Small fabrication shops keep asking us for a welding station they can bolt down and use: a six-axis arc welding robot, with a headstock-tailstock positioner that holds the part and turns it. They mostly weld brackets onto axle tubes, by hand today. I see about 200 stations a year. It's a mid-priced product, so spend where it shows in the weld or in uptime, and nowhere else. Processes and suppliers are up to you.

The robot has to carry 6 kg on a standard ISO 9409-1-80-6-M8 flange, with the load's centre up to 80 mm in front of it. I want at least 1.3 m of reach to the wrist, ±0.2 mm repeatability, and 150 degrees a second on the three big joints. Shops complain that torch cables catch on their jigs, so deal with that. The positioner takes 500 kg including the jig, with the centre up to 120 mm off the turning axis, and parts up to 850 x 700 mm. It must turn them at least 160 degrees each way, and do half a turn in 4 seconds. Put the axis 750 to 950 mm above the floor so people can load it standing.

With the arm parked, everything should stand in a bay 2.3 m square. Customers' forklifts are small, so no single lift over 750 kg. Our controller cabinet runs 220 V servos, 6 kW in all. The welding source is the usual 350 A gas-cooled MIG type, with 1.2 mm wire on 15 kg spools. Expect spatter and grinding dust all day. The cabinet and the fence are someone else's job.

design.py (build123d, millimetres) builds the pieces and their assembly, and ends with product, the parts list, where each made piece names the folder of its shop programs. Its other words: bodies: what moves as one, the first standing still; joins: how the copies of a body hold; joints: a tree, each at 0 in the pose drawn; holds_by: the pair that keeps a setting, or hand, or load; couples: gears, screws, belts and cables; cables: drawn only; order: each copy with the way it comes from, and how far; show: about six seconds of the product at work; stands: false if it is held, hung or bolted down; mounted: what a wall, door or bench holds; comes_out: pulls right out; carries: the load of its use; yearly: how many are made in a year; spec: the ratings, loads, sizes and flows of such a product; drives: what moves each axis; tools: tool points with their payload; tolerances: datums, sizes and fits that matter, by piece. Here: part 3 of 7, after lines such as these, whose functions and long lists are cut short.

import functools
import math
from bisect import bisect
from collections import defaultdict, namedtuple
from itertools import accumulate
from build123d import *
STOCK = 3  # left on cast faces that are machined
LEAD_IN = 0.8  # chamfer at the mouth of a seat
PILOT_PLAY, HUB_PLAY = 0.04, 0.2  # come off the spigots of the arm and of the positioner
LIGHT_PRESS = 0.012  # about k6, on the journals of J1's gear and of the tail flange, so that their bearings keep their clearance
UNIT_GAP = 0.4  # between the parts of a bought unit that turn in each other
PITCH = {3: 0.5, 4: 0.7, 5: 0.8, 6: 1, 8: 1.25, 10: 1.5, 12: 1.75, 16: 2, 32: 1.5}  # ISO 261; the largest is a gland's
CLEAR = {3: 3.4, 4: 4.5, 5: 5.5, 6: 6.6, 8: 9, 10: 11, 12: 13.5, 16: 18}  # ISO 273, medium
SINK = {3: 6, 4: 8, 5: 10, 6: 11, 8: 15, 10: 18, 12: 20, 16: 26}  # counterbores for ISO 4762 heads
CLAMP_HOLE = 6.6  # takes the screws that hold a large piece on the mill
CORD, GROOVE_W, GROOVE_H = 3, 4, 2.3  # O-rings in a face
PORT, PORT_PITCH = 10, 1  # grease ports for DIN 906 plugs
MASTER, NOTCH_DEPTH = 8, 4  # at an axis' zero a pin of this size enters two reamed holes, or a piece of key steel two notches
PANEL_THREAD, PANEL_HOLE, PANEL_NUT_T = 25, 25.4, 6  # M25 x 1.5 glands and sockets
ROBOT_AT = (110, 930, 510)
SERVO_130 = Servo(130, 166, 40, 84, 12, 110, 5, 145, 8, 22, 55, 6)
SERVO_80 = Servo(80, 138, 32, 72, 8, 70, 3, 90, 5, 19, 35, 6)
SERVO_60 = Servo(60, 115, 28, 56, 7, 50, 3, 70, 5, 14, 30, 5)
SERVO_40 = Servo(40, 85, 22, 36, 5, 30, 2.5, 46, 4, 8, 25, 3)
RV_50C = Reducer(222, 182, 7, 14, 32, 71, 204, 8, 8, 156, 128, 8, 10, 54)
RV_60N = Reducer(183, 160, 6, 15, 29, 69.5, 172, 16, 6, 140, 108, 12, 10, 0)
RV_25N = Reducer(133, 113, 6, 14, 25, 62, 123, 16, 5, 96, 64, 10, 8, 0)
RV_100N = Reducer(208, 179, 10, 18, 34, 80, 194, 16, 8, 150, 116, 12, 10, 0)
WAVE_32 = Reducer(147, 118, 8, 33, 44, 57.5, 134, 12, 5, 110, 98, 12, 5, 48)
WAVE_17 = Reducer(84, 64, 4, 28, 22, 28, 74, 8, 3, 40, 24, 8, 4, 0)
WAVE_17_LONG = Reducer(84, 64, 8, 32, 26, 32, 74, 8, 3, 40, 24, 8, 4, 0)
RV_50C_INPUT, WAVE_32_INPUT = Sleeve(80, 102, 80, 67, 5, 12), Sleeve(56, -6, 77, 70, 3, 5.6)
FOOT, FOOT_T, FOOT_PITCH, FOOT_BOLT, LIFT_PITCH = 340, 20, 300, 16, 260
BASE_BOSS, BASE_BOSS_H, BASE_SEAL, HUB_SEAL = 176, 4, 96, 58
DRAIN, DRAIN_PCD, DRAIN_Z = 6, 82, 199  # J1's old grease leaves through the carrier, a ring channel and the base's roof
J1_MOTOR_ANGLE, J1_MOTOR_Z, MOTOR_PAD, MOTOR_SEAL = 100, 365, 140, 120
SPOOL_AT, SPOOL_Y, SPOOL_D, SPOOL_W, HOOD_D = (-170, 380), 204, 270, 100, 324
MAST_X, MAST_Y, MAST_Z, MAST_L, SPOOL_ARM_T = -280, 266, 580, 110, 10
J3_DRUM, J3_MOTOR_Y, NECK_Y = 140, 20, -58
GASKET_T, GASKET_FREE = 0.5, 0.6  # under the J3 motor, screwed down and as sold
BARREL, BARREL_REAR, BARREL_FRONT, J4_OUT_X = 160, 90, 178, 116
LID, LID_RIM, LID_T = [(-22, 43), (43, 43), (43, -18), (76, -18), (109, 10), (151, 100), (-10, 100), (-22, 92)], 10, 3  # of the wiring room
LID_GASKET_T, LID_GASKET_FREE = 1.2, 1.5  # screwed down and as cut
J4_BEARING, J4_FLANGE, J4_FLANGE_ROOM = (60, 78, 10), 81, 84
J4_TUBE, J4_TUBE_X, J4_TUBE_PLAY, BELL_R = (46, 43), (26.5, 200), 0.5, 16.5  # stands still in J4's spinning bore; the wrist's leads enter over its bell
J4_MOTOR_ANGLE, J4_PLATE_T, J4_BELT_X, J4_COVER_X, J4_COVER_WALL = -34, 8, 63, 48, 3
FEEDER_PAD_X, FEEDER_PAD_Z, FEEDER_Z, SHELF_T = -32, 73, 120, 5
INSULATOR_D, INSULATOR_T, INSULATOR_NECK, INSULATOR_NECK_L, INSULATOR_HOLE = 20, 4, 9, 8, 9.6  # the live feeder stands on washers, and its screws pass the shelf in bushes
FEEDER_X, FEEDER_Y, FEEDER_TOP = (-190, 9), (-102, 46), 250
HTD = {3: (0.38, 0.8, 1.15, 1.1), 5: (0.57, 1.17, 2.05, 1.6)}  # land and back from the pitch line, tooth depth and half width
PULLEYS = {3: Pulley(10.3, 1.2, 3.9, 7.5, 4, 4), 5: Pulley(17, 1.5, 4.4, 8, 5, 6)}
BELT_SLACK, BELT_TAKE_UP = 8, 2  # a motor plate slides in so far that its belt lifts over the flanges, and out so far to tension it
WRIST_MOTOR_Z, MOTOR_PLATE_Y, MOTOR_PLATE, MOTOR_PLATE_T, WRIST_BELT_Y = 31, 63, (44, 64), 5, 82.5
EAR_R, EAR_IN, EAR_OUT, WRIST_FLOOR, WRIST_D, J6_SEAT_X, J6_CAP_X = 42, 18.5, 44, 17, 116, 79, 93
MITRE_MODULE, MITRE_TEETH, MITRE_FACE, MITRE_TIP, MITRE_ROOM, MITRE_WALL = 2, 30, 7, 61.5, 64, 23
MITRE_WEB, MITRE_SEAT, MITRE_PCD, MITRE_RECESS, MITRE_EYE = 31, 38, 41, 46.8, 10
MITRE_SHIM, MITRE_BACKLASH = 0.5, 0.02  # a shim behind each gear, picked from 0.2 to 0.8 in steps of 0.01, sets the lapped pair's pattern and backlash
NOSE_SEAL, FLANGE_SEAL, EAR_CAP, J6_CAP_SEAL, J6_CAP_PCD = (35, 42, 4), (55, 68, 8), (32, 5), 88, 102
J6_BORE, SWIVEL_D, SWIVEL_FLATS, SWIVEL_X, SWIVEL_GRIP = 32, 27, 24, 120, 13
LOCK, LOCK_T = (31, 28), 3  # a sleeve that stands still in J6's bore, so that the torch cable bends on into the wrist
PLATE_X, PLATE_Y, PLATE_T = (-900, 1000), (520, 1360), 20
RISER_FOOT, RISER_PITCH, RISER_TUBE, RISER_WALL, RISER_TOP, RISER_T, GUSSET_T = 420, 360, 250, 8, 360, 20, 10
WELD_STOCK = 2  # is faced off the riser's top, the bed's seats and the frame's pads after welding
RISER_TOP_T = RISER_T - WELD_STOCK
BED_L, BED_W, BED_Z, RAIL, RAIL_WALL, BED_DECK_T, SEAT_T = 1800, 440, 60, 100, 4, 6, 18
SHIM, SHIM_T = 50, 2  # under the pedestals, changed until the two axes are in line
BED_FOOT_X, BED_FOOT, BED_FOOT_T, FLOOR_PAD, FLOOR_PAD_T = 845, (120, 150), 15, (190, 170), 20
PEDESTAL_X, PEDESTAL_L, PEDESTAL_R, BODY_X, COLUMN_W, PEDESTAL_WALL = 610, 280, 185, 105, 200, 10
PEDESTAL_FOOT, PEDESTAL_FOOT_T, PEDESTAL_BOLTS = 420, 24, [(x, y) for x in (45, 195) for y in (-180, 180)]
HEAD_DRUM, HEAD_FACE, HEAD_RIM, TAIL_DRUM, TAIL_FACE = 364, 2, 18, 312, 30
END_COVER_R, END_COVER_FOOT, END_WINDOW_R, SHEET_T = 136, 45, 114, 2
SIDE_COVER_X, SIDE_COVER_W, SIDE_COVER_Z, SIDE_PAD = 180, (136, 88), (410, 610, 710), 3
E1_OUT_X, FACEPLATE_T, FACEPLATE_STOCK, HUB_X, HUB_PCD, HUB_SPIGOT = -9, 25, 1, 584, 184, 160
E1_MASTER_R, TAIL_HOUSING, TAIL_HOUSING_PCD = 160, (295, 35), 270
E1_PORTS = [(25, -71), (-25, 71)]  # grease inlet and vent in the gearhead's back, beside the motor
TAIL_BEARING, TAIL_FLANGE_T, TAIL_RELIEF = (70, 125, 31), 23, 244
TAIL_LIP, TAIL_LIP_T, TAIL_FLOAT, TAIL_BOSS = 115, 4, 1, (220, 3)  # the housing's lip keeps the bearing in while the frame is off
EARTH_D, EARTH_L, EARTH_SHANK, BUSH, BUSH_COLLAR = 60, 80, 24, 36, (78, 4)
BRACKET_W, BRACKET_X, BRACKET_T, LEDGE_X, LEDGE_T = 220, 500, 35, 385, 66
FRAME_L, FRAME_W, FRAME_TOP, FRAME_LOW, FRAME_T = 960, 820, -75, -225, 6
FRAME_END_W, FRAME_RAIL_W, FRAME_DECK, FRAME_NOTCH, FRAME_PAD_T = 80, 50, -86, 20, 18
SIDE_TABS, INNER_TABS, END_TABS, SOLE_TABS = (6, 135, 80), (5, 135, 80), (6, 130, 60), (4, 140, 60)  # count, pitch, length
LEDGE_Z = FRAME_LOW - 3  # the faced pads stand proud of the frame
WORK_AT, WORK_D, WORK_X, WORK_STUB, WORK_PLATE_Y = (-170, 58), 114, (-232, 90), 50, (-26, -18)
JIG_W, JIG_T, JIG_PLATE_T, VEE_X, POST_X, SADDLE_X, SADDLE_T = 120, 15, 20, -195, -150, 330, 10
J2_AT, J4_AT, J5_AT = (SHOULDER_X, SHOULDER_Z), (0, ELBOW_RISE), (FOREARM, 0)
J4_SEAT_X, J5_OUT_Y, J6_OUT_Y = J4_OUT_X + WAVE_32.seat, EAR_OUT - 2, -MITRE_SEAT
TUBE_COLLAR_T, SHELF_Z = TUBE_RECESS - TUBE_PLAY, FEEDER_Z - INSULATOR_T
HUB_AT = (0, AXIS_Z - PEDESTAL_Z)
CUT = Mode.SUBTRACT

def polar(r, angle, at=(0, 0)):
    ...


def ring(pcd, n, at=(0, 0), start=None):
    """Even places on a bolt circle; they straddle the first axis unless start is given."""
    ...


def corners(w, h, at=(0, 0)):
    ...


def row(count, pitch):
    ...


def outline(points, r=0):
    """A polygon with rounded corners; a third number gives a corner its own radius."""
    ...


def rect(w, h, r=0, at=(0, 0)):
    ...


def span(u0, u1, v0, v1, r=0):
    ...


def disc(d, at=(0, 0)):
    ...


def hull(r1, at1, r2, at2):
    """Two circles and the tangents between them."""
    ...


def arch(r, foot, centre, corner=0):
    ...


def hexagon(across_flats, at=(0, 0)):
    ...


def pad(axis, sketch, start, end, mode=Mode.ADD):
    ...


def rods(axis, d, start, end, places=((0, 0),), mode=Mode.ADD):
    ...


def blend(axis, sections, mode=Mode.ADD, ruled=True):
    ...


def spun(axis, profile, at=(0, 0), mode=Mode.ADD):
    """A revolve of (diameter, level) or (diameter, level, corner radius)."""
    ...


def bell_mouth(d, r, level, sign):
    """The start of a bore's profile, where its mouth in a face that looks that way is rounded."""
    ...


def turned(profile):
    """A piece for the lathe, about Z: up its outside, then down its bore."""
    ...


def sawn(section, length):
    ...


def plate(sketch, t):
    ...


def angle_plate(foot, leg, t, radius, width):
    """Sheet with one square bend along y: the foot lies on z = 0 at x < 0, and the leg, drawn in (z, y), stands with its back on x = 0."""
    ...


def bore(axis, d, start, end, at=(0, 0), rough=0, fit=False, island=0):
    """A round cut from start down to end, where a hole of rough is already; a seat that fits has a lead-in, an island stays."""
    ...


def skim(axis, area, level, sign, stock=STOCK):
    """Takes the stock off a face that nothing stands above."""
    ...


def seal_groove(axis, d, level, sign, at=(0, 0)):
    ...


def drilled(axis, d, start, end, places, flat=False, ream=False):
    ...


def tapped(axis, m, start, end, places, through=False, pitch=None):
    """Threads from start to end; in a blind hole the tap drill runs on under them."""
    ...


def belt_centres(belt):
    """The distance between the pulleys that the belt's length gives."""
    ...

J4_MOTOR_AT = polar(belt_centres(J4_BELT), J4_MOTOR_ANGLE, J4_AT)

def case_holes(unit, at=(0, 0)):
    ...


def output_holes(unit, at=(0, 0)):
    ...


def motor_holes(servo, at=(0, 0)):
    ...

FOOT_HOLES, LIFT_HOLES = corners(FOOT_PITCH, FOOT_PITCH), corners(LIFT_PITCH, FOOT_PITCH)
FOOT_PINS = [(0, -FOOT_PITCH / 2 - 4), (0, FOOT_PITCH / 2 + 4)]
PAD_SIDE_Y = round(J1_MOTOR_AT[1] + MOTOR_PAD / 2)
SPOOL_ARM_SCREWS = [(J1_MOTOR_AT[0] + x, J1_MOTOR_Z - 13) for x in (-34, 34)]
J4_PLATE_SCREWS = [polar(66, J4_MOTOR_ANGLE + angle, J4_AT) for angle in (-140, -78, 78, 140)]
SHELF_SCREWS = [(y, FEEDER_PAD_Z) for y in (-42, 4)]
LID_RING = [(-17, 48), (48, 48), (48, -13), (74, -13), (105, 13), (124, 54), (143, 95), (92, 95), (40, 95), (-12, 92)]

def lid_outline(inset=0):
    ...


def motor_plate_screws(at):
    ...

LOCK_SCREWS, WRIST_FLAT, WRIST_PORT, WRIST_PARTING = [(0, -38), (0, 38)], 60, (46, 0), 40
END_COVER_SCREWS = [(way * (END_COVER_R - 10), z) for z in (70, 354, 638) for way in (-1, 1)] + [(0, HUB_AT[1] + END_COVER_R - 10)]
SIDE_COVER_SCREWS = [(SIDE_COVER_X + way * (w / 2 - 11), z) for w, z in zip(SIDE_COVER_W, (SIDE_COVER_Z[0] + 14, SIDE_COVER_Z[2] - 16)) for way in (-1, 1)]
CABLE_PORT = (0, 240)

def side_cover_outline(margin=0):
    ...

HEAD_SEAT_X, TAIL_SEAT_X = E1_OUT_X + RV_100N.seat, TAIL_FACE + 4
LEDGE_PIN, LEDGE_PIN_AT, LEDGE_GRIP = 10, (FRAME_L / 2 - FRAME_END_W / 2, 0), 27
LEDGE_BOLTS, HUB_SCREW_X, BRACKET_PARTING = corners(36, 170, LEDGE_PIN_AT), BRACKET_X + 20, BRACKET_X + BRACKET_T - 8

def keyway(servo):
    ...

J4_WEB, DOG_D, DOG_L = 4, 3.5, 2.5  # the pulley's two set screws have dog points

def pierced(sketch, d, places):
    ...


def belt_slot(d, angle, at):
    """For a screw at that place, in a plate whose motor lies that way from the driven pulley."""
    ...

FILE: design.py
SPOOL_SCREWS, MAST_HOLE = ring(60, 4, SPOOL_AT), 16


def make_spool_arm():
    on_foot = lambda x, z, r=0: (z - MAST_Z, x - MAST_X, r)
    (sx, sz), (x1, z1) = SPOOL_AT, SPOOL_ARM_SCREWS[1]
    foot = outline([on_foot(MAST_X - 22, MAST_Z), on_foot(MAST_X - 22, MAST_Z - 70, 20), on_foot(sx - 50, z1 - 45, 30), on_foot(x1 + 18, z1 - 45, 8), on_foot(x1 + 18, z1 + 11, 6),
                    on_foot(sx + 76, z1 + 11, 12), on_foot(sx + 30, sz + 52, 20), on_foot(MAST_X + 22, MAST_Z - 60, 20), on_foot(MAST_X + 22, MAST_Z)])
    reach = MAST_Y - PAD_SIDE_Y + 2
    with BuildPart() as arm:
        angle_plate(pierced(foot, CLEAR[8], [on_foot(*at)[:2] for at in SPOOL_SCREWS + SPOOL_ARM_SCREWS]),
                    pierced(outline([(0, -22), (reach + 22, -22, 8), (reach + 22, 22, 8), (0, 22)]), MAST_HOLE + 0.5, [(reach, 0)]), SPOOL_ARM_T, 12, (-22, 22))
    return arm.part


FEEDER_SCREWS = corners(70, 100, (-110, sum(FEEDER_Y) / 2))
FEEDER_SET_BY = 5  # the feeder slides so far each way in slots, to give a new torch cable its bow, and is then clamped
SHELF_X = FEEDER_PAD_X - STOCK


def make_feeder_shelf():
    (y0, y1), length = (FEEDER_Y[0] + 6, FEEDER_Y[1] - 6), SHELF_X - FEEDER_X[0] - 6
    drop, right, reach = SHELF_Z - FEEDER_PAD_Z + 10, -NECK_Y, FEEDER_SET_BY - (INSULATOR_HOLE - INSULATOR_NECK) / 2
    slots = [hull(INSULATOR_HOLE / 2, (x - SHELF_X - reach, -y), INSULATOR_HOLE / 2, (x - SHELF_X + reach, -y)) for x, y in FEEDER_SCREWS]
    with BuildPart() as shelf:  # drawn upside down: its foot is the shelf
        angle_plate(outline([(-length, -y1, 10), (0, -y1), (0, right), (-14, right), (-24, -y0, 8), (-length, -y0, 10)]) - slots,
                    pierced(outline([(0, -y1), (drop - 24, -y1), (drop, -20, 6), (drop, right, 6), (0, right)]), CLEAR[8], [(SHELF_Z - z, -y) for y, z in SHELF_SCREWS]), SHELF_T, 6, (-y1, right))
    return shelf.part


def along_j4_belt(along, across=0):
    return polar(across, J4_MOTOR_ANGLE + 90, polar(along, J4_MOTOR_ANGLE, J4_AT))


J4_MOTOR_SCREWS = ring(SERVO_60.pcd, 4, J4_MOTOR_AT, 45 + J4_MOTOR_ANGLE)
J4_COVER_SCREWS = {1: [along_j4_belt(100, -38), along_j4_belt(100, 38), along_j4_belt(162)], -1: [along_j4_belt(-32, way * 38) for way in (-1, 1)]}
J4_COVER_H = BARREL_REAR - J4_PLATE_T - J4_COVER_X


def make_j4_motor_plate():
    blank, shaft = disc(BARREL - 10, J4_AT) + hull(57, J4_AT, 46, J4_MOTOR_AT) - [belt_slot(6, J4_MOTOR_ANGLE, at) for at in J4_PLATE_SCREWS], (J4_BEARING[1] + BELT_SLACK) / 2
    with BuildPart() as motor_plate:  # its opening clears the shaft's bearing, which floats in the elbow
        plate(blank - [hull(shaft, J4_AT, shaft, along_j4_belt(BELT_SLACK / 2)), disc(SERVO_60.spigot + 0.3, J4_MOTOR_AT)], J4_PLATE_T)
        tapped("Z", SERVO_60.screw, J4_PLATE_T, 0, J4_MOTOR_SCREWS, through=True)
        tapped("Z", 4, J4_PLATE_T, 0, J4_COVER_SCREWS[1] + J4_COVER_SCREWS[-1], through=True)
    return motor_plate.part

def j4_cover(way):
    """The covers part at J4's axis, and each slides off along the belt."""
    shape = lambda inset: hull(57 - inset, J4_AT, 42 - inset, J4_MOTOR_AT)
    with BuildPart() as cover:
        blend("Z", [(0, shape(3)), (3, shape(0)), (J4_COVER_H, shape(0))])
        blend("Z", [(J4_COVER_WALL, shape(J4_COVER_WALL + 1)), (J4_COVER_WALL + 1, shape(J4_COVER_WALL)), (J4_COVER_H, shape(J4_COVER_WALL))], CUT)
        pad("Z", outline([along_j4_belt(way * u, v) for u, v in corners(200, 140, (-99.8, 0))]), 0, J4_COVER_H, CUT)
        rods("Z", 12, 3, J4_COVER_H, J4_COVER_SCREWS[way])
        rods("Z", SINK[4], 0, J4_COVER_H - 5, J4_COVER_SCREWS[way], CUT)
        rods("Z", CLEAR[4], 0, J4_COVER_H, J4_COVER_SCREWS[way], CUT)
        rods("Z", J4_TUBE[0] + 2 * BELT_TAKE_UP + 2, 0, J4_COVER_WALL, [J4_AT], CUT)
    return cover.part


def make_j4_belt_cover():
    return j4_cover(1)


def make_j4_pulley_cover():
    return j4_cover(-1)


def make_wrist_motor_plate():
    wide, high = MOTOR_PLATE
    with BuildPart() as motor_plate:  # its slots set the belt's tension
        plate(span(-wide / 2, wide / 2, wide / 2 - high, wide / 2, 5) - [disc(SERVO_40.spigot + 0.3), *(belt_slot(CLEAR[4], 180, at) for at in motor_plate_screws((0, 0)))], MOTOR_PLATE_T)
        tapped("Z", SERVO_40.screw, MOTOR_PLATE_T, 0, motor_holes(SERVO_40), through=True)
    return motor_plate.part


def swivel_outline(play=0):
    return disc(SWIVEL_D + play) & rect(SWIVEL_FLATS + play, 2 * SWIVEL_D)


def make_swivel_lock():
    (od, bore_d), back, end = LOCK, WRIST_FLOOR - LOCK_T, SWIVEL_X + SWIVEL_GRIP
    with BuildPart() as lock:  # keeps swivel and torch cable from turning with J6
        pad("Z", pierced(rect(2 * EAR_IN - 0.6, 2 * LOCK_SCREWS[1][1] + 10, 5), CLEAR[3], LOCK_SCREWS), back, WRIST_FLOOR)
        spun("Z", [(0, WRIST_FLOOR), (od, WRIST_FLOOR), (od, end - 1), (od - 1, end), (0, end)])
        spun("Z", [*bell_mouth(bore_d, LOCK_T - 0.5, back, -1), (bore_d, SWIVEL_X - 4), (SWIVEL_FLATS, SWIVEL_X), (0, SWIVEL_X)], mode=CUT)
        pad("Z", swivel_outline(0.3), SWIVEL_X - 4, end, CUT)
    return lock.part


def mitre_shim(bore_d, od, screw, holes):
    with BuildPart() as shim:
        plate(pierced(disc(od) - disc(bore_d), CLEAR[screw], holes), MITRE_SHIM)
    return shim.part


def make_ring_gear_shim():
    return mitre_shim(NOSE_SEAL[0] + 0.3, MITRE_PCD + 8, 3, ring(MITRE_PCD, 8))


def make_pinion_shim():
    return mitre_shim(MITRE_EYE, WAVE_17_LONG.out - 0.5, WAVE_17_LONG.out_screw, output_holes(WAVE_17_LONG))


Plug = namedtuple("Plug", "thread d length")
M12, M17, PLUG_NECK = Plug(12, 15, 40), Plug(17, 21, 50), 12  # the neck of a socket stands so high
JUNCTION_PLUGS = {"J5 power": (M12, (23, 62)), "J5 encoder": (M12, (23, 82)), "J6 power": (M12, (2, 62)), "J6 encoder": (M12, (2, 82)), "J4 power": (M12, (87, 30)), "J4 encoder": (M12, (94, 54)),
                  "J3 power": (M17, (70, 50)), "J3 encoder": (M12, (64, 26)), "feeder": (M17, (46, 68))}
JUNCTION_H, JUNCTION_SCREWS = 16, [(12.5, 72), (104, 76)]


def lid_blank():
    return pierced(lid_outline(), CLEAR[4], LID_RING + JUNCTION_SCREWS) - [disc(plug.thread + 0.5, at) for plug, at in JUNCTION_PLUGS.values()]


def make_junction_lid():
    with BuildPart() as lid:
        plate(lid_blank(), LID_T)
    return lid.part


def make_junction_gasket():
    with BuildPart() as gasket:  # seals the rim and each socket's neck
        plate(lid_blank(), LID_GASKET_FREE)
    return gasket.part


# Floor plate and riser
RISER_BOLTS, FOOT_PIN_IN = corners(RISER_PITCH, RISER_PITCH), 13
RISER_Z = (PLATE_T + RISER_T, ROBOT_AT[2] - RISER_TOP_T)
PLATE_ANCHORS = corners(PLATE_X[1] - PLATE_X[0] - 100, PLATE_Y[1] - PLATE_Y[0] - 100, (sum(PLATE_X) / 2, sum(PLATE_Y) / 2))
RISER_ANCHORS = corners(RISER_PITCH, RISER_FOOT + 80, ROBOT_AT)


def make_floor_plate():
    with BuildPart() as floor:
        plate(pierced(span(*PLATE_X, *PLATE_Y, 15), 22, PLATE_ANCHORS + RISER_ANCHORS), PLATE_T)
        tapped("Z", 16, PLATE_T, 0, corners(RISER_PITCH, RISER_PITCH, ROBOT_AT), through=True)
    return floor.part


def make_riser_foot():
    with BuildPart() as foot:
        plate(pierced(pierced(rect(RISER_FOOT, RISER_FOOT, 15), CLEAR[16], RISER_BOLTS), 120, [(0, 0)]), RISER_T)
    return foot.part


def make_riser_column():
    with BuildPart() as column:
        sawn({"type": "box", "w": RISER_TUBE, "h": RISER_TUBE, "wall": RISER_WALL, "r": 2 * RISER_WALL}, RISER_Z[1] - RISER_Z[0])
    return column.part


def make_riser_gusset():
    with BuildPart() as gusset:
        plate(outline([(0, 0), (76, 0), (76, 16, 5), (16, 200, 5), (0, 200)]), GUSSET_T)
    return gusset.part


def make_riser_top():
    with BuildPart() as top:
        plate(pierced(rect(RISER_TOP, RISER_TOP, 20), 120, [(0, 0)]), RISER_T)
        skim("Z", rect(RISER_TOP, RISER_TOP), RISER_TOP_T, 1, WELD_STOCK)
        tapped("Z", FOOT_BOLT, RISER_TOP_T, 0, FOOT_HOLES, through=True)
        drilled("Z", 12, RISER_TOP_T, RISER_TOP_T - FOOT_PIN_IN, FOOT_PINS, ream=True)
    return top.part


# The positioner's bed
SEAT_X, SEAT_HOLES = (PEDESTAL_X - 16, BED_L / 2), [(PEDESTAL_X + x, y) for x, y in PEDESTAL_BOLTS]
TIE_X = [way * x for x in (BED_L / 2 - RAIL / 2, SEAT_X[0]) for way in (-1, 1)]
BED_FOOT_Y, BED_FOOT_Z = BED_W / 2 + 10, FLOOR_PAD_T + BED_FOOT_T
BED_FOOT_BOLT, FLOOR_ANCHOR = (0, 42), (100, 42)


def bed_tube(length):
    with BuildPart() as tube:
        sawn({"type": "box", "w": RAIL, "h": RAIL, "wall": RAIL_WALL, "r": 2 * RAIL_WALL}, length)
    return tube.part


def make_bed_rail():
    return bed_tube(BED_L)


def make_bed_tie():
    return bed_tube(BED_W - 2 * RAIL)


def make_bed_deck():
    with BuildPart() as deck:
        plate(rect(2 * SEAT_X[0], BED_W - 12), BED_DECK_T)
    return deck.part


def make_bed_seat():
    with BuildPart() as seat:
        plate(span(*SEAT_X, 6 - BED_W / 2, BED_W / 2 - 6, 4), SEAT_T + WELD_STOCK)
        skim("Z", span(*SEAT_X, 6 - BED_W / 2, BED_W / 2 - 6), SEAT_T, 1, WELD_STOCK)
        tapped("Z", 16, SEAT_T, 0, SEAT_HOLES, through=True)
    return seat.part


def make_bed_end():
    with BuildPart() as end:
        plate(rect(BED_W, RAIL, 2 * RAIL_WALL), BED_DECK_T)
    return end.part


def make_bed_foot():
    with BuildPart() as foot:
        plate(pierced(rect(*BED_FOOT, 8), CLEAR[16], [BED_FOOT_BOLT]), BED_FOOT_T)
    return foot.part


def make_bed_gusset():
    side, under = BED_W / 2 - BED_FOOT_Y, BED_Z - BED_FOOT_Z
    with BuildPart() as gusset:
        plate(outline([(-66, 0), (66, 0), (66, 14, 5), (side + 12, under + 84, 5), (side, under + 84), (side, under), (-66, under)]), GUSSET_T)
    return gusset.part


def make_floor_pad():
    with BuildPart() as floor_pad:
        plate(pierced(rect(*FLOOR_PAD, 8, (30, 0)), CLEAR[16], [FLOOR_ANCHOR]), FLOOR_PAD_T)
        tapped("Z", 16, FLOOR_PAD_T, 0, [BED_FOOT_BOLT], through=True)
    return floor_pad.part


def make_end_cover():
    with BuildPart() as cover:
        plate(pierced(pierced(arch(END_COVER_R, END_COVER_FOOT, HUB_AT[1], 10), CLEAR[6], END_COVER_SCREWS), PANEL_HOLE, [CABLE_PORT]), SHEET_T)
    return cover.part


def make_headstock_cover():
    with BuildPart() as cover:
        plate(pierced(side_cover_outline(), CLEAR[6], SIDE_COVER_SCREWS), SHEET_T)
    return cover.part


def make_tailstock_cover():
    with BuildPart() as cover:  # with three holes for push buttons
        plate(pierced(pierced(side_cover_outline(), CLEAR[6], SIDE_COVER_SCREWS), 22.3, [(SIDE_COVER_X, SIDE_COVER_Z[0] + 105 + z) for z in row(3, 62)]), SHEET_T)
    return cover.part


# Faceplate and tail flange: z runs from the bracket's hub toward the pedestal
FACEPLATE_SEAT = PEDESTAL_X + E1_OUT_X - HUB_X
HUB_RECESS = STOCK + 1
FACEPLATE_CLAMPS = ring(300, 4)


def make_faceplate():
    hub, seat = FACEPLATE_STOCK, FACEPLATE_STOCK + FACEPLATE_SEAT
    with BuildPart() as faceplate:
        plate(disc(HEAD_DRUM), FACEPLATE_T)
        drilled("Z", CLAMP_HOLE, FACEPLATE_T, 0, FACEPLATE_CLAMPS)
        bore("Z", BRACKET_W, 0, hub)  # the bracket's seat
        bore("Z", HUB_SPIGOT, hub, hub + HUB_RECESS, fit=True)
        bore("Z", RV_100N.out, FACEPLATE_T, seat, fit=True)
        seal_groove("Z", HUB_SEAL, seat, 1)
        drilled("Z", CLEAR[RV_100N.out_screw], seat, hub + HUB_RECESS, output_holes(RV_100N))
        tapped("Z", 10, hub, FACEPLATE_T, ring(HUB_PCD, 6), through=True)
        drilled("Z", MASTER, FACEPLATE_T, 0, [polar(E1_MASTER_R, 90)], ream=True)
    return faceplate.part


TAIL_BEARING_Z, TAIL_SINK = PEDESTAL_X + TAIL_SEAT_X - TAIL_HOUSING[1] - HUB_X + TAIL_LIP_T + TAIL_FLOAT, 11
TAIL_END, HOUSING_CLAMPS = TAIL_BEARING_Z + TAIL_BEARING[2], ring(190, 4)


def make_tail_flange():
    d, t = TAIL_BEARING[0], TAIL_FLANGE_T
    with BuildPart() as flange:
        turned([(BRACKET_W - 2, 0), (BRACKET_W, 1), (BRACKET_W, t - 1), (BRACKET_W - 2, t), (d + 10, t), (d + 10, TAIL_BEARING_Z), (d + LIGHT_PRESS, TAIL_BEARING_Z), (d + LIGHT_PRESS, TAIL_END - 1), (d - 2, TAIL_END),
                (BUSH + 1, TAIL_END), (BUSH, TAIL_END - 0.5), (BUSH, HUB_RECESS), (HUB_SPIGOT, HUB_RECESS), (HUB_SPIGOT, LEAD_IN), (HUB_SPIGOT + 2 * LEAD_IN, 0)])
        tapped("Z", 10, 0, t, ring(HUB_PCD, 6), through=True)
    return flange.part


def make_tail_bearing_housing():
    (d, t), seat, (boss, high) = TAIL_HOUSING, TAIL_BEARING[1], TAIL_BOSS
    with BuildPart() as housing:  # the bearing goes in from behind, and slides away from the lip as the frame warms
        turned([(d - 3, 0), (d, 1.5), (d, t - 1), (d - 2, t), (boss, t), (boss, t + high), (seat + 2, t + high), (seat, t + high - 1), (seat, TAIL_LIP_T), (TAIL_LIP, TAIL_LIP_T), (TAIL_LIP, 0.5), (TAIL_LIP + 1, 0)])
        drilled("Z", SINK[10], 0, TAIL_SINK, ring(TAIL_HOUSING_PCD, 12), flat=True)
        drilled("Z", CLEAR[10], TAIL_SINK, t, ring(TAIL_HOUSING_PCD, 12))
        drilled("Z", CLAMP_HOLE, 0, t + high, HOUSING_CLAMPS)  # behind the flange
    return housing.part


def make_spindle_bush():
    (collar, t), d = BUSH_COLLAR, BUSH - 0.1
    with BuildPart() as bush:  # keeps the welding current out of both bearings
        turned([(d - 1, HUB_RECESS), (d, HUB_RECESS + 0.5), (d, TAIL_END), (collar, TAIL_END), (collar, TAIL_END + t), (EARTH_SHANK + 1, TAIL_END + t), (EARTH_SHANK, TAIL_END + t - 0.5), (EARTH_SHANK, HUB_RECESS)])
    return bush.part


def make_earth_spindle():
    shank, head = EARTH_SHANK - 0.1, TAIL_END + BUSH_COLLAR[1]
    with BuildPart() as spindle:  # the welding current leaves here, past the bearing
        turned([(0, HUB_RECESS), (shank - 1, HUB_RECESS), (shank, HUB_RECESS + 0.5), (shank, head), (EARTH_D - 1, head), (EARTH_D, head + 0.5), (EARTH_D, head + EARTH_L - 1), (EARTH_D - 2, head + EARTH_L), (0, head + EARTH_L)])
        tapped("Z", 12, HUB_RECESS, HUB_RECESS + 22, [(0, 0)])
    return spindle.part


# The fixture frame: plates that are tabbed into each other and welded
TAB_H, DECK_LOW, SOLE_Z = FRAME_T - 2, FRAME_DECK - FRAME_T, LEDGE_Z + FRAME_PAD_T
IN_L, IN_W = FRAME_L - 2 * FRAME_T, FRAME_W - 2 * FRAME_T
WINDOW_L, WINDOW_W, RAIL_LOW = FRAME_L - 2 * FRAME_END_W, FRAME_W - 2 * FRAME_RAIL_W, FRAME_LOW + FRAME_NOTCH
JIG_SCREWS = corners(FRAME_L - FRAME_END_W, JIG_W - 40, (0, WORK_AT[0]))
JIG_PIN, JIG_PINS = 8, [(x, WORK_AT[0]) for x in row(2, FRAME_L - FRAME_END_W)]
VEE_SCREWS = [(VEE_X, WORK_AT[0] + y) for y in (-26, 26)]
NAME_PLATE, NAME_AT = (130, 38), (-398, -130)


def tab_slots(tabs, z):
    count, pitch, length = tabs
    return [rect(length + 0.4, FRAME_T + 0.2, 0, (u, z + FRAME_T / 2 + 0.1)) for u in row(count, pitch)]


def flat_piece(sketch, t=FRAME_T):
    with BuildPart() as piece:
        plate(sketch, t)
    return piece.part


def make_frame_side():
    return flat_piece(span(-FRAME_L / 2, FRAME_L / 2, FRAME_LOW, FRAME_TOP) - [span(-WINDOW_L / 2, WINDOW_L / 2, FRAME_LOW - 1, RAIL_LOW), *tab_slots(SIDE_TABS, DECK_LOW)])


def make_frame_end():
    holes = [(way * y, FRAME_LOW + 36) for y in (328, 373) for way in (-1, 1)]
    return flat_piece(pierced(span(-IN_W / 2, IN_W / 2, FRAME_LOW, FRAME_TOP), 14, holes) - (tab_slots(END_TABS, DECK_LOW) + tab_slots(SOLE_TABS, SOLE_Z)))


def make_frame_deck():
    tabs = [rect(SIDE_TABS[2], IN_W + 2 * TAB_H, 0, (x, 0)) for x in row(*SIDE_TABS[:2])] + [rect(IN_L + 2 * TAB_H, END_TABS[2], 0, (0, y)) for y in row(*END_TABS[:2])]
    window = rect(WINDOW_L, WINDOW_W + 2 * FRAME_T) - [rect(INNER_TABS[2], 2 * TAB_H, 0, (x, y)) for x in row(*INNER_TABS[:2]) for y in row(2, WINDOW_W + 2 * FRAME_T)]
    with BuildPart() as deck:
        plate(rect(IN_L, IN_W) + tabs - window, FRAME_T)
        tapped("Z", 6, FRAME_T, 0, JIG_SCREWS, through=True)
        drilled("Z", JIG_PIN, FRAME_T, 0, JIG_PINS, ream=True)
    return deck.part


def make_frame_inner_side():
    return flat_piece(span(-WINDOW_L / 2, WINDOW_L / 2, RAIL_LOW + FRAME_T, FRAME_TOP) - tab_slots(INNER_TABS, DECK_LOW))


def make_frame_inner_end():
    return flat_piece(span(-IN_W / 2, IN_W / 2, FRAME_LOW, DECK_LOW))


def make_frame_rail_sole():
    return flat_piece(span(-WINDOW_L / 2, WINDOW_L / 2, WINDOW_W / 2, IN_W / 2))


def make_frame_end_sole():
    return flat_piece(span(WINDOW_L / 2 + FRAME_T, IN_L / 2, -IN_W / 2, IN_W / 2) + [rect(2 * TAB_H, SOLE_TABS[2], 0, (IN_L / 2, y)) for y in row(*SOLE_TABS[:2])])


def make_frame_pad():
    area, t = span(WINDOW_L / 2 + FRAME_T, IN_L / 2, -BRACKET_W / 2, BRACKET_W / 2), FRAME_PAD_T + WELD_STOCK
    with BuildPart() as frame_pad:  # both are faced in one set-up
        plate(area, t)
        skim("Z", area, WELD_STOCK, -1, WELD_STOCK)
        tapped("Z", 12, WELD_STOCK, t, LEDGE_BOLTS, through=True)
        drilled("Z", LEDGE_PIN, WELD_STOCK, t, [LEDGE_PIN_AT], ream=True)
    return frame_pad.part


def make_name_plate():
    return flat_piece(rect(*NAME_PLATE, 3), 1)


# The jig. The work lies in a vee and a copper saddle, with its end at a stop and its bracket against the post, whose screw holds it down.
JIG_TOP, STOP_W, STOP_TOP = FRAME_DECK + JIG_T, 60, WORK_AT[1] - WORK_D / 2 + 13
SADDLE_SCREWS, SADDLE_LUG = [(y, STOP_TOP - 24) for y in (-16, 16)], (STOP_W / 2 + 15, STOP_TOP)
POST_ARM, POST_REACH, POST_W = (183, 213), 66, 38


def make_jig_beam():
    with BuildPart() as beam:
        plate(rect(IN_L - 12, JIG_W, 6, (0, WORK_AT[0])), JIG_T)
        drilled("Z", CLEAR[6], JIG_T, 0, JIG_SCREWS)
        drilled("Z", CLEAR[8], JIG_T, 0, VEE_SCREWS)
        drilled("Z", JIG_PIN, JIG_T, 0, JIG_PINS, ream=True)
    return beam.part


def make_jig_stop():
    with BuildPart() as stop:  # one stops the work's end, the other carries the saddle
        plate(outline([(-STOP_W / 2, JIG_TOP), (STOP_W / 2, JIG_TOP), (STOP_W / 2, STOP_TOP, 5), (-STOP_W / 2, STOP_TOP, 5)]), JIG_PLATE_T)
        tapped("Z", 8, JIG_PLATE_T, 0, SADDLE_SCREWS, through=True)
    return stop.part


def make_jig_post():
    (low, top), nose, back, under = POST_ARM, WORK_PLATE_Y[1], POST_REACH + POST_W, WORK_AT[1] - WORK_D / 2 - 13
    with BuildPart() as post:  # stands beyond the end of the seam
        plate(outline([(-JIG_W / 2, JIG_TOP), (JIG_W / 2, JIG_TOP), (back, under, 20), (back, top, 30), (nose, top, 3), (nose, low, 3), (POST_REACH, low, 16), (POST_REACH, under, 16), (-JIG_W / 2, under - 20, 5)]), JIG_PLATE_T)
        tapped("Y", 12, top, low, [(0, JIG_PLATE_T / 2)], through=True)
    return post.part


def make_earth_saddle():
    apex, half, low, ear = WORK_AT[1] - WORK_STUB / math.sqrt(2), STOP_W / 2, STOP_TOP - 38, SADDLE_LUG[0] + 15
    blank = outline([(-half, low, 4), (half, low, 4), (ear, STOP_TOP - 14, 8), (ear, apex + 20, 8), (20, apex + 20, 2), (0, apex, 3), (-20, apex + 20, 2), (-half, apex + 20, 4)])
    with BuildPart() as saddle:  # the welding current leaves the work here
        plate(blank, SADDLE_T)
        drilled("Z", CLEAR[8], SADDLE_T, 0, SADDLE_SCREWS)
        tapped("Z", 10, SADDLE_T, 0, [SADDLE_LUG], through=True)
    return saddle.part


# Bought parts, to their catalogue sizes
HEADS = {"ISO4762": {3: (5.5, 3, 2.5), 4: (7, 4, 3), 5: (8.5, 5, 4), 6: (10, 6, 5), 8: (13, 8, 6), 10: (16, 10, 8), 12: (18, 12, 10), 16: (24, 16, 14)},
         "ISO7380": {3: (5.7, 1.65, 2), 5: (9.5, 2.75, 3), 6: (10.5, 3.3, 4)}, "ISO4017": {10: (16, 6.4, 0), 12: (18, 7.5, 0), 16: (24, 10, 0)}, "ISO4026": {4: (4, 0, 2), 5: (5, 0, 2.5)}}  # head, its height, key


@functools.cache
def make_screw(kind, m, length):
    head, high, key = HEADS[kind][m]
    with BuildPart() as screw:
        spun("Z", [(0, -length), (m - PITCH[m], -length), (m, PITCH[m] / 2 - length), (m, 0), (0, 0)])
        if kind == "ISO4762":
            spun("Z", [(0, 0), (head, 0), (head, 0.9 * high), (head - 0.2 * high, high), (0, high)])
        if kind == "ISO7380":
            spun("Z", [(0, 0), (head, 0), (head, 0.2 * high), (0.8 * head, 0.7 * high), (0.5 * head, high), (0, high)])
        if kind == "ISO4017":
            pad("Z", hexagon(head), 0, high)
        if key:
            pad("Z", hexagon(key), high, high - 0.5 * m, CUT)
    return screw.part


def simple(*profiles):
    with BuildPart() as piece:
        for profile in profiles:
            spun("Z", profile)
    return piece.part


def band(inner, outer, start, end):
    return [(inner, start), (outer, start), (outer, end), (inner, end)]


WASHERS = {3: (3.2, 7, 0.5), 4: (4.3, 9, 0.8), 5: (5.3, 10, 1), 6: (6.4, 12, 1.6), 8: (8.4, 16, 1.6), 16: (17, 30, 3)}  # ISO 7089


@functools.cache
def make_washer(m):
    hole, d, t = WASHERS[m]
    return simple(band(hole, d, 0, t))


@functools.cache
def make_shim():
    with BuildPart() as shim:
        pad("Z", rect(SHIM, SHIM, 4) - hull(CLEAR[16] / 2, (0, 0), CLEAR[16] / 2, (0, -SHIM)), 0, SHIM_T)
    return shim.part


def make_motor_gasket():
    with BuildPart() as gasket:
        pad("Z", pierced(rect(SERVO_80.side, SERVO_80.side, 6) - disc(SERVO_80.spigot + 0.4), CLEAR[SERVO_80.screw], motor_holes(SERVO_80)), (GASKET_T - GASKET_FREE) / 2, (GASKET_T + GASKET_FREE) / 2)
    return gasket.part


def make_dowel(d, length):
    return simple([(0, 0), (d - 1, 0), (d, 1), (d, length - 1), (d - 1, length), (0, length)])


@functools.cache
def make_o_ring(mean):
    with BuildPart() as o_ring:
        Torus(mean / 2, CORD / 2)
    return o_ring.part


@functools.cache
def make_ring(sizes, outer):
    """One ring of a rolling bearing; the row of balls or rollers is a bead on the inner ring, in a race of the outer one."""
    d, od, wide = sizes
    parting, bead = d + 0.34 * (od - d), d + 0.66 * (od - d)
    gap, play = (0.3, 0.1) if outer else (0, 0)
    race = [(parting + gap, 0), (parting + gap, wide / 3 - play), (bead + gap, wide / 3 - play)]
    race += [(across, wide - z) for across, z in race[::-1]]
    if outer:
        return simple([(od - 0.6, 0), (od, 0.3), (od, wide - 0.3), (od - 0.6, wide), *race[::-1]])
    return simple([(d + 0.6, 0), *race, (d + 0.6, wide), (d, wide - 0.3), (d, 0.3)])


def make_lip_seal(sizes):
    """Its lip looks along z."""
    d, od, wide = sizes
    return simple([(d + u * (od - d), v * wide) for u, v in ((0.16, 0), (0.93, 0), (1, 0.1), (1, 0.9), (0.93, 1), (0.73, 1), (0.73, 0.28), (0.3, 0.28), (0.26, 0.95), (0.16, 0.95), (0, 0.72), (0.15, 0.28))])


@functools.cache
def make_buffer(stop):
    head, high, _ = HEADS["ISO4762"][stop.screw]
    return simple([(head - 0.4, 0), (stop.buffer, 0), (stop.buffer, high, 1), (head - 0.4, high)])


@functools.cache
def make_dog_screw(m, length):
    with BuildPart() as screw:
        spun("Z", [(0, -length), (DOG_D - 0.1, -length), (DOG_D - 0.1, DOG_L - length), (m, DOG_L - length), (m, 0), (0, 0)])
        pad("Z", hexagon(m / 2), 0, -m / 2, CUT)
    return screw.part


CABLE_GLAND_D = 25  # entry thread, major diameter
CABLE_GLAND_TL = 10  # length of the entry thread, from the hexagon
CABLE_GLAND_RING = 1  # sealing ring under the hexagon, squeezed
CABLE_GLAND_S = 30  # spanner size of body and dome nut
CABLE_GLAND_H = 30  # height above the panel, tightened
CABLE_GLAND_HEX = 7.2  # top of the body's hexagon above the panel
CABLE_GLAND_NECK = 25.8  # neck inside the dome nut
CABLE_GLAND_SEAL = 21.6  # outside of the seal
CABLE_GLAND_CMAX = 17  # thickest cable
CABLE_GLAND_NS = 32  # spanner size of the locknut
CABLE_GLAND_NT = 6  # thickness of the locknut
CABLE_GLAND_PANEL = 2  # panel between sealing ring and locknut, as drawn


def cable_gland_helper(s, z, h):
    with BuildPart() as hexagon:
        with Locations((0, 0, z)):
            Cylinder(0.578 * s, h, align=(Align.CENTER, Align.CENTER, Align.MIN))
        chamfer(hexagon.faces().sort_by(Axis.Z)[-1].edges(), 0.05 * s)
        with BuildSketch(Plane.XY.offset(z)):
            RegularPolygon(s / 2, 6, major_radius=False)
        extrude(amount=h, mode=Mode.INTERSECT)
    return hexagon.part


def make_cable_gland_body():
    r, top, end = CABLE_GLAND_D / 2, 0.66 * CABLE_GLAND_H, CABLE_GLAND_RING - CABLE_GLAND_TL
    with BuildPart() as body:
        add(cable_gland_helper(CABLE_GLAND_S, CABLE_GLAND_RING, CABLE_GLAND_HEX - CABLE_GLAND_RING))
        with BuildSketch(Plane.XZ):  # entry thread below, neck for the dome nut above
            Polygon((0, end), (r - 0.7, end), (r, end + 0.7), (r, CABLE_GLAND_RING + 0.5), (CABLE_GLAND_NECK / 2, CABLE_GLAND_RING + 0.5), (CABLE_GLAND_NECK / 2, top), (0, top), align=None)
        revolve(axis=Axis.Z)
        with BuildSketch(Plane.XZ):  # cable bore, and the pocket of the seal
            Polygon((0, -CABLE_GLAND_TL - 1), (CABLE_GLAND_CMAX / 2 + 0.4, -CABLE_GLAND_TL - 1), (CABLE_GLAND_CMAX / 2 + 0.4, CABLE_GLAND_HEX), (CABLE_GLAND_SEAL / 2, CABLE_GLAND_HEX), (CABLE_GLAND_SEAL / 2, top + 1), (0, top + 1), align=None)
        revolve(axis=Axis.Z, mode=Mode.SUBTRACT)
    return body.part


def make_cable_gland_seal():
    with BuildPart() as seal:
        with BuildSketch(Plane.XZ):
            Polygon((CABLE_GLAND_CMAX / 2, CABLE_GLAND_HEX), (CABLE_GLAND_SEAL / 2 - 0.05, CABLE_GLAND_HEX), (CABLE_GLAND_SEAL / 2 - 0.05, 0.7 * CABLE_GLAND_H), (CABLE_GLAND_CMAX / 2 + 0.6, 0.93 * CABLE_GLAND_H), (CABLE_GLAND_CMAX / 2, 0.93 * CABLE_GLAND_H), align=None)
        revolve(axis=Axis.Z)
        with BuildSketch():  # the sealing ring under the hexagon
            Circle(CABLE_GLAND_S / 2)
            Circle(CABLE_GLAND_D / 2 + 0.1, mode=Mode.SUBTRACT)
        extrude(amount=CABLE_GLAND_RING)
    return seal.part


def make_cable_gland_dome_nut():
    low, mouth = CABLE_GLAND_HEX + 1, CABLE_GLAND_CMAX / 2 + 0.7
    with BuildPart() as nut:
        add(cable_gland_helper(CABLE_GLAND_S, low, 0.64 * CABLE_GLAND_H - low))
        with BuildSketch(Plane.XZ):  # the rounded dome
            with BuildLine():
                Polyline((0, low), (0.48 * CABLE_GLAND_S, low), (0.48 * CABLE_GLAND_S, 0.7 * CABLE_GLAND_H))
                RadiusArc((0.48 * CABLE_GLAND_S, 0.7 * CABLE_GLAND_H), (mouth + 0.5, CABLE_GLAND_H), -0.42 * CABLE_GLAND_S)
                Polyline((mouth + 0.5, CABLE_GLAND_H), (0, CABLE_GLAND_H), (0, low))
            make_face()
        revolve(axis=Axis.Z)
        with BuildSketch(Plane.XZ):  # thread, then the cone that squeezes the seal
            Polygon((0, low - 1), (CABLE_GLAND_NECK / 2 + 0.05, low - 1), (CABLE_GLAND_NECK / 2 + 0.05, 0.67 * CABLE_GLAND_H), (CABLE_GLAND_SEAL / 2, 0.7 * CABLE_GLAND_H + 0.1), (mouth, 0.93 * CABLE_GLAND_H), (mouth, CABLE_GLAND_H + 1), (0, CABLE_GLAND_H + 1), align=None)
        revolve(axis=Axis.Z, mode=Mode.SUBTRACT)
    return nut.part


def make_cable_gland_locknut():
    with BuildPart() as nut:
        add(cable_gland_helper(CABLE_GLAND_NS, CABLE_GLAND_PANEL, CABLE_GLAND_NT), rotation=(180, 0, 0))
        Cylinder(CABLE_GLAND_D / 2 + 0.05, 4 * CABLE_GLAND_H, mode=Mode.SUBTRACT)
    return nut.part


@functools.cache
def make_port_plug():
    with BuildPart() as plug:  # its taper of 1 in 16 is left out
        spun("Z", [(0, -8), (PORT - 1, -8), (PORT, -7.5), (PORT, -0.5), (PORT - 1, 0), (0, 0)])
        pad("Z", hexagon(5), 0, -4, CUT)
    return plug.part


LUG_T, LUG_REACH, LUG_TUBE, LOCK_WASHER_T = 1.7, 16, 4.8, 0.6


@functools.cache
def make_lock_washer():
    return simple(band(*WASHERS[5][:2], 0, LOCK_WASHER_T))  # its teeth are left out


@functools.cache
def make_earth_lug():
    with BuildPart() as lug:  # the lead leaves along x
        pad("Z", hull(4.25, (0, 0), 2, (LUG_REACH - 6, 0)) - disc(5.3), 0, LUG_T)
        pad("X", disc(LUG_TUBE, (0, LUG_TUBE / 2 + 0.1)), LUG_REACH - 7, LUG_REACH)
    return lug.part


WELD_LUG_T, WELD_LUG_REACH, WELD_LUG_TUBE, EARTH_PLUG_L = 3, 44, 15, 50


def make_weld_lug():
    with BuildPart() as lug:  # the cable leaves along x
        pad("Z", hull(11, (0, 0), 8, (18, 0)) - disc(10.5), 0, WELD_LUG_T)
        pad("X", disc(WELD_LUG_TUBE, (0, WELD_LUG_TUBE / 2 + 0.1)), 20, WELD_LUG_REACH)
    return lug.part


def make_earth_plug():
    with BuildPart() as plug:
        pad("Z", hexagon(19), 0, 12)
        spun("Z", [(0, -18), (10, -18), (12, -17), (12, 0), (WELD_LUG_TUBE + 2, 0), (WELD_LUG_TUBE + 2, EARTH_PLUG_L), (0, EARTH_PLUG_L)])
    return plug.part


WRIST_SOCKETS, WRIST_SOCKET, PLUG_SCREW, PLUG_SCREW_DEPTH = [(x, 0) for x in (-9, 9)], 12, 3, 8  # square and keyed; a screw through its middle locks each plug


def plug_places(servo):
    """Power and encoder plug: how far out along y, and where along the case."""
    return [(servo.side / 2 + 6, 26 - servo.body), (servo.cap_d / 2 + 6, -servo.body - servo.cap / 2)]


@functools.cache
def make_servo_case(servo):
    """The flange's face lies on z = 0; stator, brake and encoder are behind it."""
    relief = servo.side - servo.pcd / math.sqrt(2) + SINK[servo.screw]
    with BuildPart() as case:
        pad("Z", rect(servo.side, servo.side, servo.side / 12), 0, -servo.flange)
        pad("Z", rect(servo.side, servo.side) - [rect(relief, relief, SINK[servo.screw] / 2, at) for at in corners(servo.side, servo.side)], -servo.flange, -servo.body)
        blend("Z", [(-servo.body, rect(servo.cap_d, servo.cap_d, servo.cap_d / 2.4)), (3 - servo.body - servo.cap, rect(servo.cap_d, servo.cap_d, servo.cap_d / 2.4)),
                    (-servo.body - servo.cap, rect(servo.cap_d - 6, servo.cap_d - 6, servo.cap_d / 2.4 - 3))])
        rods("Z", servo.spigot - PILOT_PLAY, 0, servo.spigot_h)
        rods("Z", servo.shaft + 2 * UNIT_GAP, servo.spigot_h, -servo.body / 2, mode=CUT)
        rods("Z", CLEAR[servo.screw], 0, -servo.flange, motor_holes(servo), CUT)
        if servo is SERVO_130:
            for across in row(4, 18):  # cooling grooves
                for at in ((across, -servo.side / 2), (-servo.side / 2, across), (servo.side / 2, across)):
                    pad("Z", rect(5, 5, 0, at), -servo.flange - 10, 52 - servo.body, CUT)
            pad("Z", rect(servo.side + 2, servo.side + 2) - rect(servo.side - 2, servo.side - 2), 45 - servo.body, 46.5 - servo.body, CUT)  # seam of the brake's housing
            rods("Z", 8.5, -servo.body, -servo.body - 3, ring(servo.cap_d + 22, 4))  # heads of its screws
            for y, z in plug_places(servo):
                pad("Y", rect(32, 32, 4, (0, z)), y - 10, y)
                rods("Y", PLUG_THREAD, y, y - 8, [(0, z)], CUT)
        elif servo is SERVO_40:
            end = -servo.body - servo.cap - PLUG_NECK
            for at in WRIST_SOCKETS:
                pad("Z", rect(WRIST_SOCKET, WRIST_SOCKET, 1.5, at), end + PLUG_NECK, end)
            rods("Z", PLUG_SCREW, end, end + PLUG_SCREW_DEPTH, WRIST_SOCKETS, CUT)
        else:
            for y, z in plug_places(servo):
                pad("Y", rect(24, 18, 3, (0, z)), y - 10, y + 6)
    return case.part


DRAW_SCREW, DRAW_DEPTH, DRAW_WEB = 6, 14, 5  # draws an input gear onto its shaft


def key_outline(servo):
    return span(0, servo.shaft / 2 + servo.key / 2 - 0.5, 0.01 - servo.key / 2, servo.key / 2 - 0.01)

@functools.cache
def make_servo_shaft(servo):
    with BuildPart() as shaft:
        d = servo.shaft - PILOT_PLAY / 2
        spun("Z", [(0, UNIT_GAP - servo.body / 2), (d, UNIT_GAP - servo.body / 2), (d, servo.shaft_l - 0.5), (d - 1, servo.shaft_l), (0, servo.shaft_l)])
        pad("Z", key_outline(servo), servo.spigot_h + 5, servo.shaft_l - 2)
        if servo is not SERVO_40:
            rods("Z", DRAW_SCREW, servo.shaft_l, servo.shaft_l - DRAW_DEPTH, mode=CUT)
    return shaft.part


PLUG_THREAD, PLUG_H, PLUG_L = 23, 24, 44


@functools.cache
def make_motor_plug():
    with BuildPart() as plug:  # keyed, with a coupling nut; the lead leaves along x
        spun("Z", [(0, -7), (PLUG_THREAD, -7), (PLUG_THREAD, 0), (29, 0), (29, 10), (24, 10), (24, PLUG_H + 11, 8), (0, PLUG_H + 11)])
        spun("X", [(0, 0), (19, 0), (19, PLUG_L - 16), (23, PLUG_L - 16), (23, PLUG_L, 3), (0, PLUG_L)], (0, PLUG_H))
    return plug.part


PLUG_NUT, ANGLE_PLUG_H, ANGLE_PLUG_L = 7, 7, 24  # so much of a socket's neck lies in the coupling nut


@functools.cache
def make_straight_plug(plug):
    return simple([(0, 0), (plug.thread, 0), (plug.thread, -PLUG_NUT), (plug.d, -PLUG_NUT), (plug.d, 5), (plug.d - 2, 6), (plug.d - 2, plug.length - PLUG_NUT - 8), (plug.d - 6, plug.length - PLUG_NUT), (0, plug.length - PLUG_NUT)])


@functools.cache
def make_angle_plug():
    with BuildPart() as plug:  # the lead leaves along x
        pad("Z", rect(WRIST_SOCKET + 3, WRIST_SOCKET + 3, 3), -PLUG_NUT, 2 * ANGLE_PLUG_H)
        pad("X", disc(10, (0, ANGLE_PLUG_H)), 0, ANGLE_PLUG_L)
        pad("Z", rect(WRIST_SOCKET + 0.2, WRIST_SOCKET + 0.2, 1.5), -PLUG_NUT, 0, CUT)
        rods("Z", CLEAR[PLUG_SCREW], 0, 2 * ANGLE_PLUG_H, mode=CUT)
    return plug.part


WAVES = (WAVE_32, WAVE_17, WAVE_17_LONG)
INPUT_D = {RV_50C: RV_50C_INPUT.shaft, RV_60N: 36, RV_25N: 32, RV_100N: 36, WAVE_32: WAVE_32_INPUT.shaft, WAVE_17: SERVO_40.shaft, WAVE_17_LONG: SERVO_40.shaft}
INPUT_FROM = {RV_50C: 36, RV_60N: 24, RV_25N: 24, RV_100N: 7, WAVE_32: 0, WAVE_17: 10, WAVE_17_LONG: 14}
BACK_WALL = {RV_50C: 8, RV_60N: 8, RV_25N: 8, RV_100N: 24, WAVE_32: 32, WAVE_17: 8, WAVE_17_LONG: 8}


def make_reducer_case(unit):
    """The output's face lies on z = 0, and z runs into the unit."""
    body, low, high = unit.body - PILOT_PLAY, min(unit.face, unit.seat), max(unit.face, unit.seat)
    floor = unit.length - BACK_WALL[unit]
    with BuildPart() as case:
        spun("Z", [(unit.out + 2 * UNIT_GAP, unit.nose), (body - 1.6, unit.nose), (body, unit.nose + 0.8), (body, unit.length - 0.8), (body - 1.6, unit.length), (INPUT_D[unit] + 2 * UNIT_GAP, unit.length),
                   (INPUT_D[unit] + 2 * UNIT_GAP, floor), (unit.out + 2 * UNIT_GAP, floor)])
        pad("Z", pierced(disc(unit.od) - disc(unit.body - 4), CLEAR[unit.screw], case_holes(unit)), low, high)
        if unit is RV_100N:  # a gearhead: it has the motor's seat
            rods("Z", SERVO_130.spigot, unit.length, unit.length - SERVO_130.spigot_h - 1, mode=CUT)
            rods("Z", SERVO_130.screw, unit.length, unit.length - 16, motor_holes(SERVO_130), CUT)
            seal_groove("Z", MOTOR_SEAL, unit.length, 1)
            rods("Z", PORT, unit.length, floor, E1_PORTS, CUT)
        if unit in (WAVE_17, WAVE_17_LONG):
            rods("Z", 24, unit.length, unit.length - 3, mode=CUT)
    return case.part


def output_depth(unit):
    return 1.5 * unit.out_screw if unit in WAVES else round(1.7 * unit.out_screw + 1)


def make_reducer_output(unit):
    out, end = unit.out - PILOT_PLAY, unit.length - BACK_WALL[unit] - UNIT_GAP
    with BuildPart() as output:
        spun("Z", [(unit.bore, 0), (out - 0.6, 0), (out, 0.3), (out, end), (unit.bore, end)])
        rods("Z", INPUT_D[unit] + 2 * UNIT_GAP, max(INPUT_FROM[unit] - 1, 0), end, mode=CUT)
        rods("Z", unit.out_screw, 0, output_depth(unit), output_holes(unit), CUT)
        if unit is RV_50C:  # a grease way through the carrier
            rods("Z", DRAIN, 0, end, [(0, DRAIN_PCD / 2)], CUT)
        if unit in (RV_60N, RV_25N, RV_100N):
            rods("Z", SINK[DRAW_SCREW] + 1, 0, end, mode=CUT)
    return output.part


def sleeve_thread(sleeve):
    return sleeve.end, sleeve.end - math.copysign(sleeve.depth, sleeve.end)


def make_hollow_input(unit, sleeve):
    start, neck = (INPUT_FROM[unit], unit.length + UNIT_GAP) if sleeve.end > 0 else (unit.length - UNIT_GAP, -UNIT_GAP)
    with BuildPart() as hollow:
        spun("Z", band(unit.bore, sleeve.shaft, start, neck))
        spun("Z", band(unit.bore, sleeve.end_d - PILOT_PLAY, neck, sleeve.end))
        rods("Z", sleeve.screw, *sleeve_thread(sleeve), ring(sleeve.pcd, 6), CUT)
    return hollow.part


def make_input_gear(unit, servo, motor_face):
    with BuildPart() as gear:  # keyed on the motor's shaft; its teeth are inside the unit
        rods("Z", INPUT_D[unit], INPUT_FROM[unit], motor_face - servo.spigot_h - 2)
        pad("Z", disc(servo.shaft) + keyway(servo), motor_face - servo.shaft_l, motor_face, CUT)
        rods("Z", CLEAR[DRAW_SCREW], 0, motor_face, mode=CUT)
        rods("Z", SINK[DRAW_SCREW], 0, motor_face - servo.shaft_l - DRAW_WEB, mode=CUT)
    return gear.part


def make_wrist_input():
    """Of J5's or J6's reducer; z = 0 lies in the middle of its pulley."""
    d, start, end = SERVO_40.shaft - PILOT_PLAY / 2, J5_OUT_Y + INPUT_FROM[WAVE_17] - WRIST_BELT_Y, 6.5
    with BuildPart() as shaft:
        spun("Z", [(0, start), (d, start), (d, end - 0.5), (d - 1, end), (0, end)])
        pad("Z", key_outline(SERVO_40), -11, end - 2)
    return shaft.part


def pitch_radius(belt, teeth):
    return belt.pitch * teeth / (2 * math.pi)


def belt_run(belt):
    """The slope of the belt's straight runs, in radians, and their length."""
    slope = math.asin((pitch_radius(belt, belt.driver) - pitch_radius(belt, belt.driven)) / belt_centres(belt))
    return slope, belt_centres(belt) * math.cos(slope)


def make_belt(belt):
    """The driving pulley turns about z, the driven one lies along x."""
    (land, back, deep, half), (slope, run), centres = HTD[belt.pitch], belt_run(belt), belt_centres(belt)
    r1, r2 = pitch_radius(belt, belt.driver), pitch_radius(belt, belt.driven)
    wrap = r2 * (math.pi - 2 * slope)

    def along(s, h):
        if s < run:
            return (r1 + h) * math.sin(slope) + s * math.cos(slope), (r1 + h) * math.cos(slope) - s * math.sin(slope)
        if s < run + wrap:
            return polar(r2 + h, 90 - math.degrees(slope + (s - run) / r2), (centres, 0))
        if s < 2 * run + wrap:
            return centres + (r2 + h) * math.sin(slope) - (s - run - wrap) * math.cos(slope), -(r2 + h) * math.cos(slope) - (s - run - wrap) * math.sin(slope)
        return polar(r1 + h, math.degrees(slope - (s - 2 * run - wrap) / r1) - 90)

    tooth = [(-half, -land), (-half / 2, -land - deep), (half / 2, -land - deep), (half, -land)]
    with BuildPart() as loop:
        pad("Z", hull(r1 + back, (0, 0), r2 + back, (centres, 0)) - outline([along((k + 0.5) * belt.pitch + u, h) for k in range(belt.teeth) for u, h in tooth]), -belt.width / 2, belt.width / 2)
    return loop.part


def pulley_turns(belt):
    """How far each pulley is turned so that its grooves take the belt's teeth."""
    slope, run = belt_run(belt)
    return 90 - math.degrees(slope) + 180 / belt.driver, 90 - math.degrees(slope + (belt.pitch / 2 - run % belt.pitch) / pitch_radius(belt, belt.driven))


def hub_size(belt, shaft):
    """A pulley's hub: its diameter, and the level of its two set screws."""
    kind = PULLEYS[belt.pitch]
    return shaft + 8 if belt.pitch == 3 else max(33, shaft + 12), -(kind.face + kind.hub) / 2 - kind.flange


SET_SCREWS = [("Y", 1), ("X", -1)]


@functools.cache
def make_pulley(belt, teeth, shaft, servo=None):
    (land, _, deep, half), kind = HTD[belt.pitch], PULLEYS[belt.pitch]
    tip, side, (hub, screw_z) = pitch_radius(belt, teeth) - land, kind.face / 2, hub_size(belt, shaft)
    groove = [(-half - 0.1, 0), (-half / 2 - 0.2, -deep - 0.1), (half / 2 + 0.2, -deep - 0.1), (half + 0.1, 0)]
    with BuildPart() as pulley:
        pad("Z", outline([polar(tip + h, 360 * k / teeth + math.degrees(u / (tip + land))) for k in range(teeth) for u, h in groove]), -side, side)
        for way in (1, -1):
            rods("Z", 2 * tip + kind.rim, way * side, way * (side + kind.flange))
        rods("Z", hub, -side - kind.flange, -side - kind.flange - kind.hub)
        pad("Z", disc(shaft) + keyway(servo) if servo else disc(shaft), -30, 30, CUT)
        for axis, sign in SET_SCREWS:
            rods(axis, kind.screw, shaft / 4 * sign, hub / 2 * sign, [(0, screw_z)], CUT)
    return pulley.part


MITRE_R, MITRE_BACK = MITRE_MODULE * MITRE_TEETH / 2, MITRE_SEAT - MITRE_SHIM


def mitre_teeth():
    """Spherical involute teeth of 20 degrees round z; their cone's apex is the origin, and the first stands on x."""
    cone, pitch = MITRE_R * math.sqrt(2), math.pi / 4
    small, base, root = 1 - MITRE_FACE / cone, math.asin(math.sin(pitch) * math.cos(math.radians(20))), -1.25 * MITRE_MODULE
    roll = lambda angle: math.acos(math.cos(angle) / math.cos(base)) / math.sin(base) - math.acos(math.tan(base) / math.tan(angle))

    def on_flank(height, way):
        angle = pitch + math.atan(height / cone)
        half = (math.pi * MITRE_MODULE - MITRE_BACKLASH) / (4 * MITRE_R) + roll(pitch) - roll(max(angle, base))
        ray = Vector(*polar(math.sin(angle), way * math.degrees(half)), math.cos(angle))
        return ray * (2 * MITRE_R / (ray.X + ray.Z))

    def profile(share):
        flanks = [[on_flank(MITRE_MODULE * k / 4, way) * share for k in range(-4, 5)] for way in (1, -1)]
        feet = [on_flank(root - 0.5, way) * share for way in (1, -1)]
        return Wire([*(Edge.make_spline(flank) for flank in flanks), Edge.make_line(flanks[0][-1], flanks[1][-1]), *Wire.make_polygon([flanks[0][0], *feet, flanks[1][0]], close=False).edges()])

    tooth = Solid.make_loft([profile(small), profile(1)], True)
    rim = [(2 * share * (MITRE_R + height / math.sqrt(2)), share * (MITRE_R - height / math.sqrt(2))) for height, share in ((root, small), (root, 1), (2 * root, 1))]
    return [tooth.rotate(Axis.Z, 360 * k / MITRE_TEETH) for k in range(MITRE_TEETH)], rim
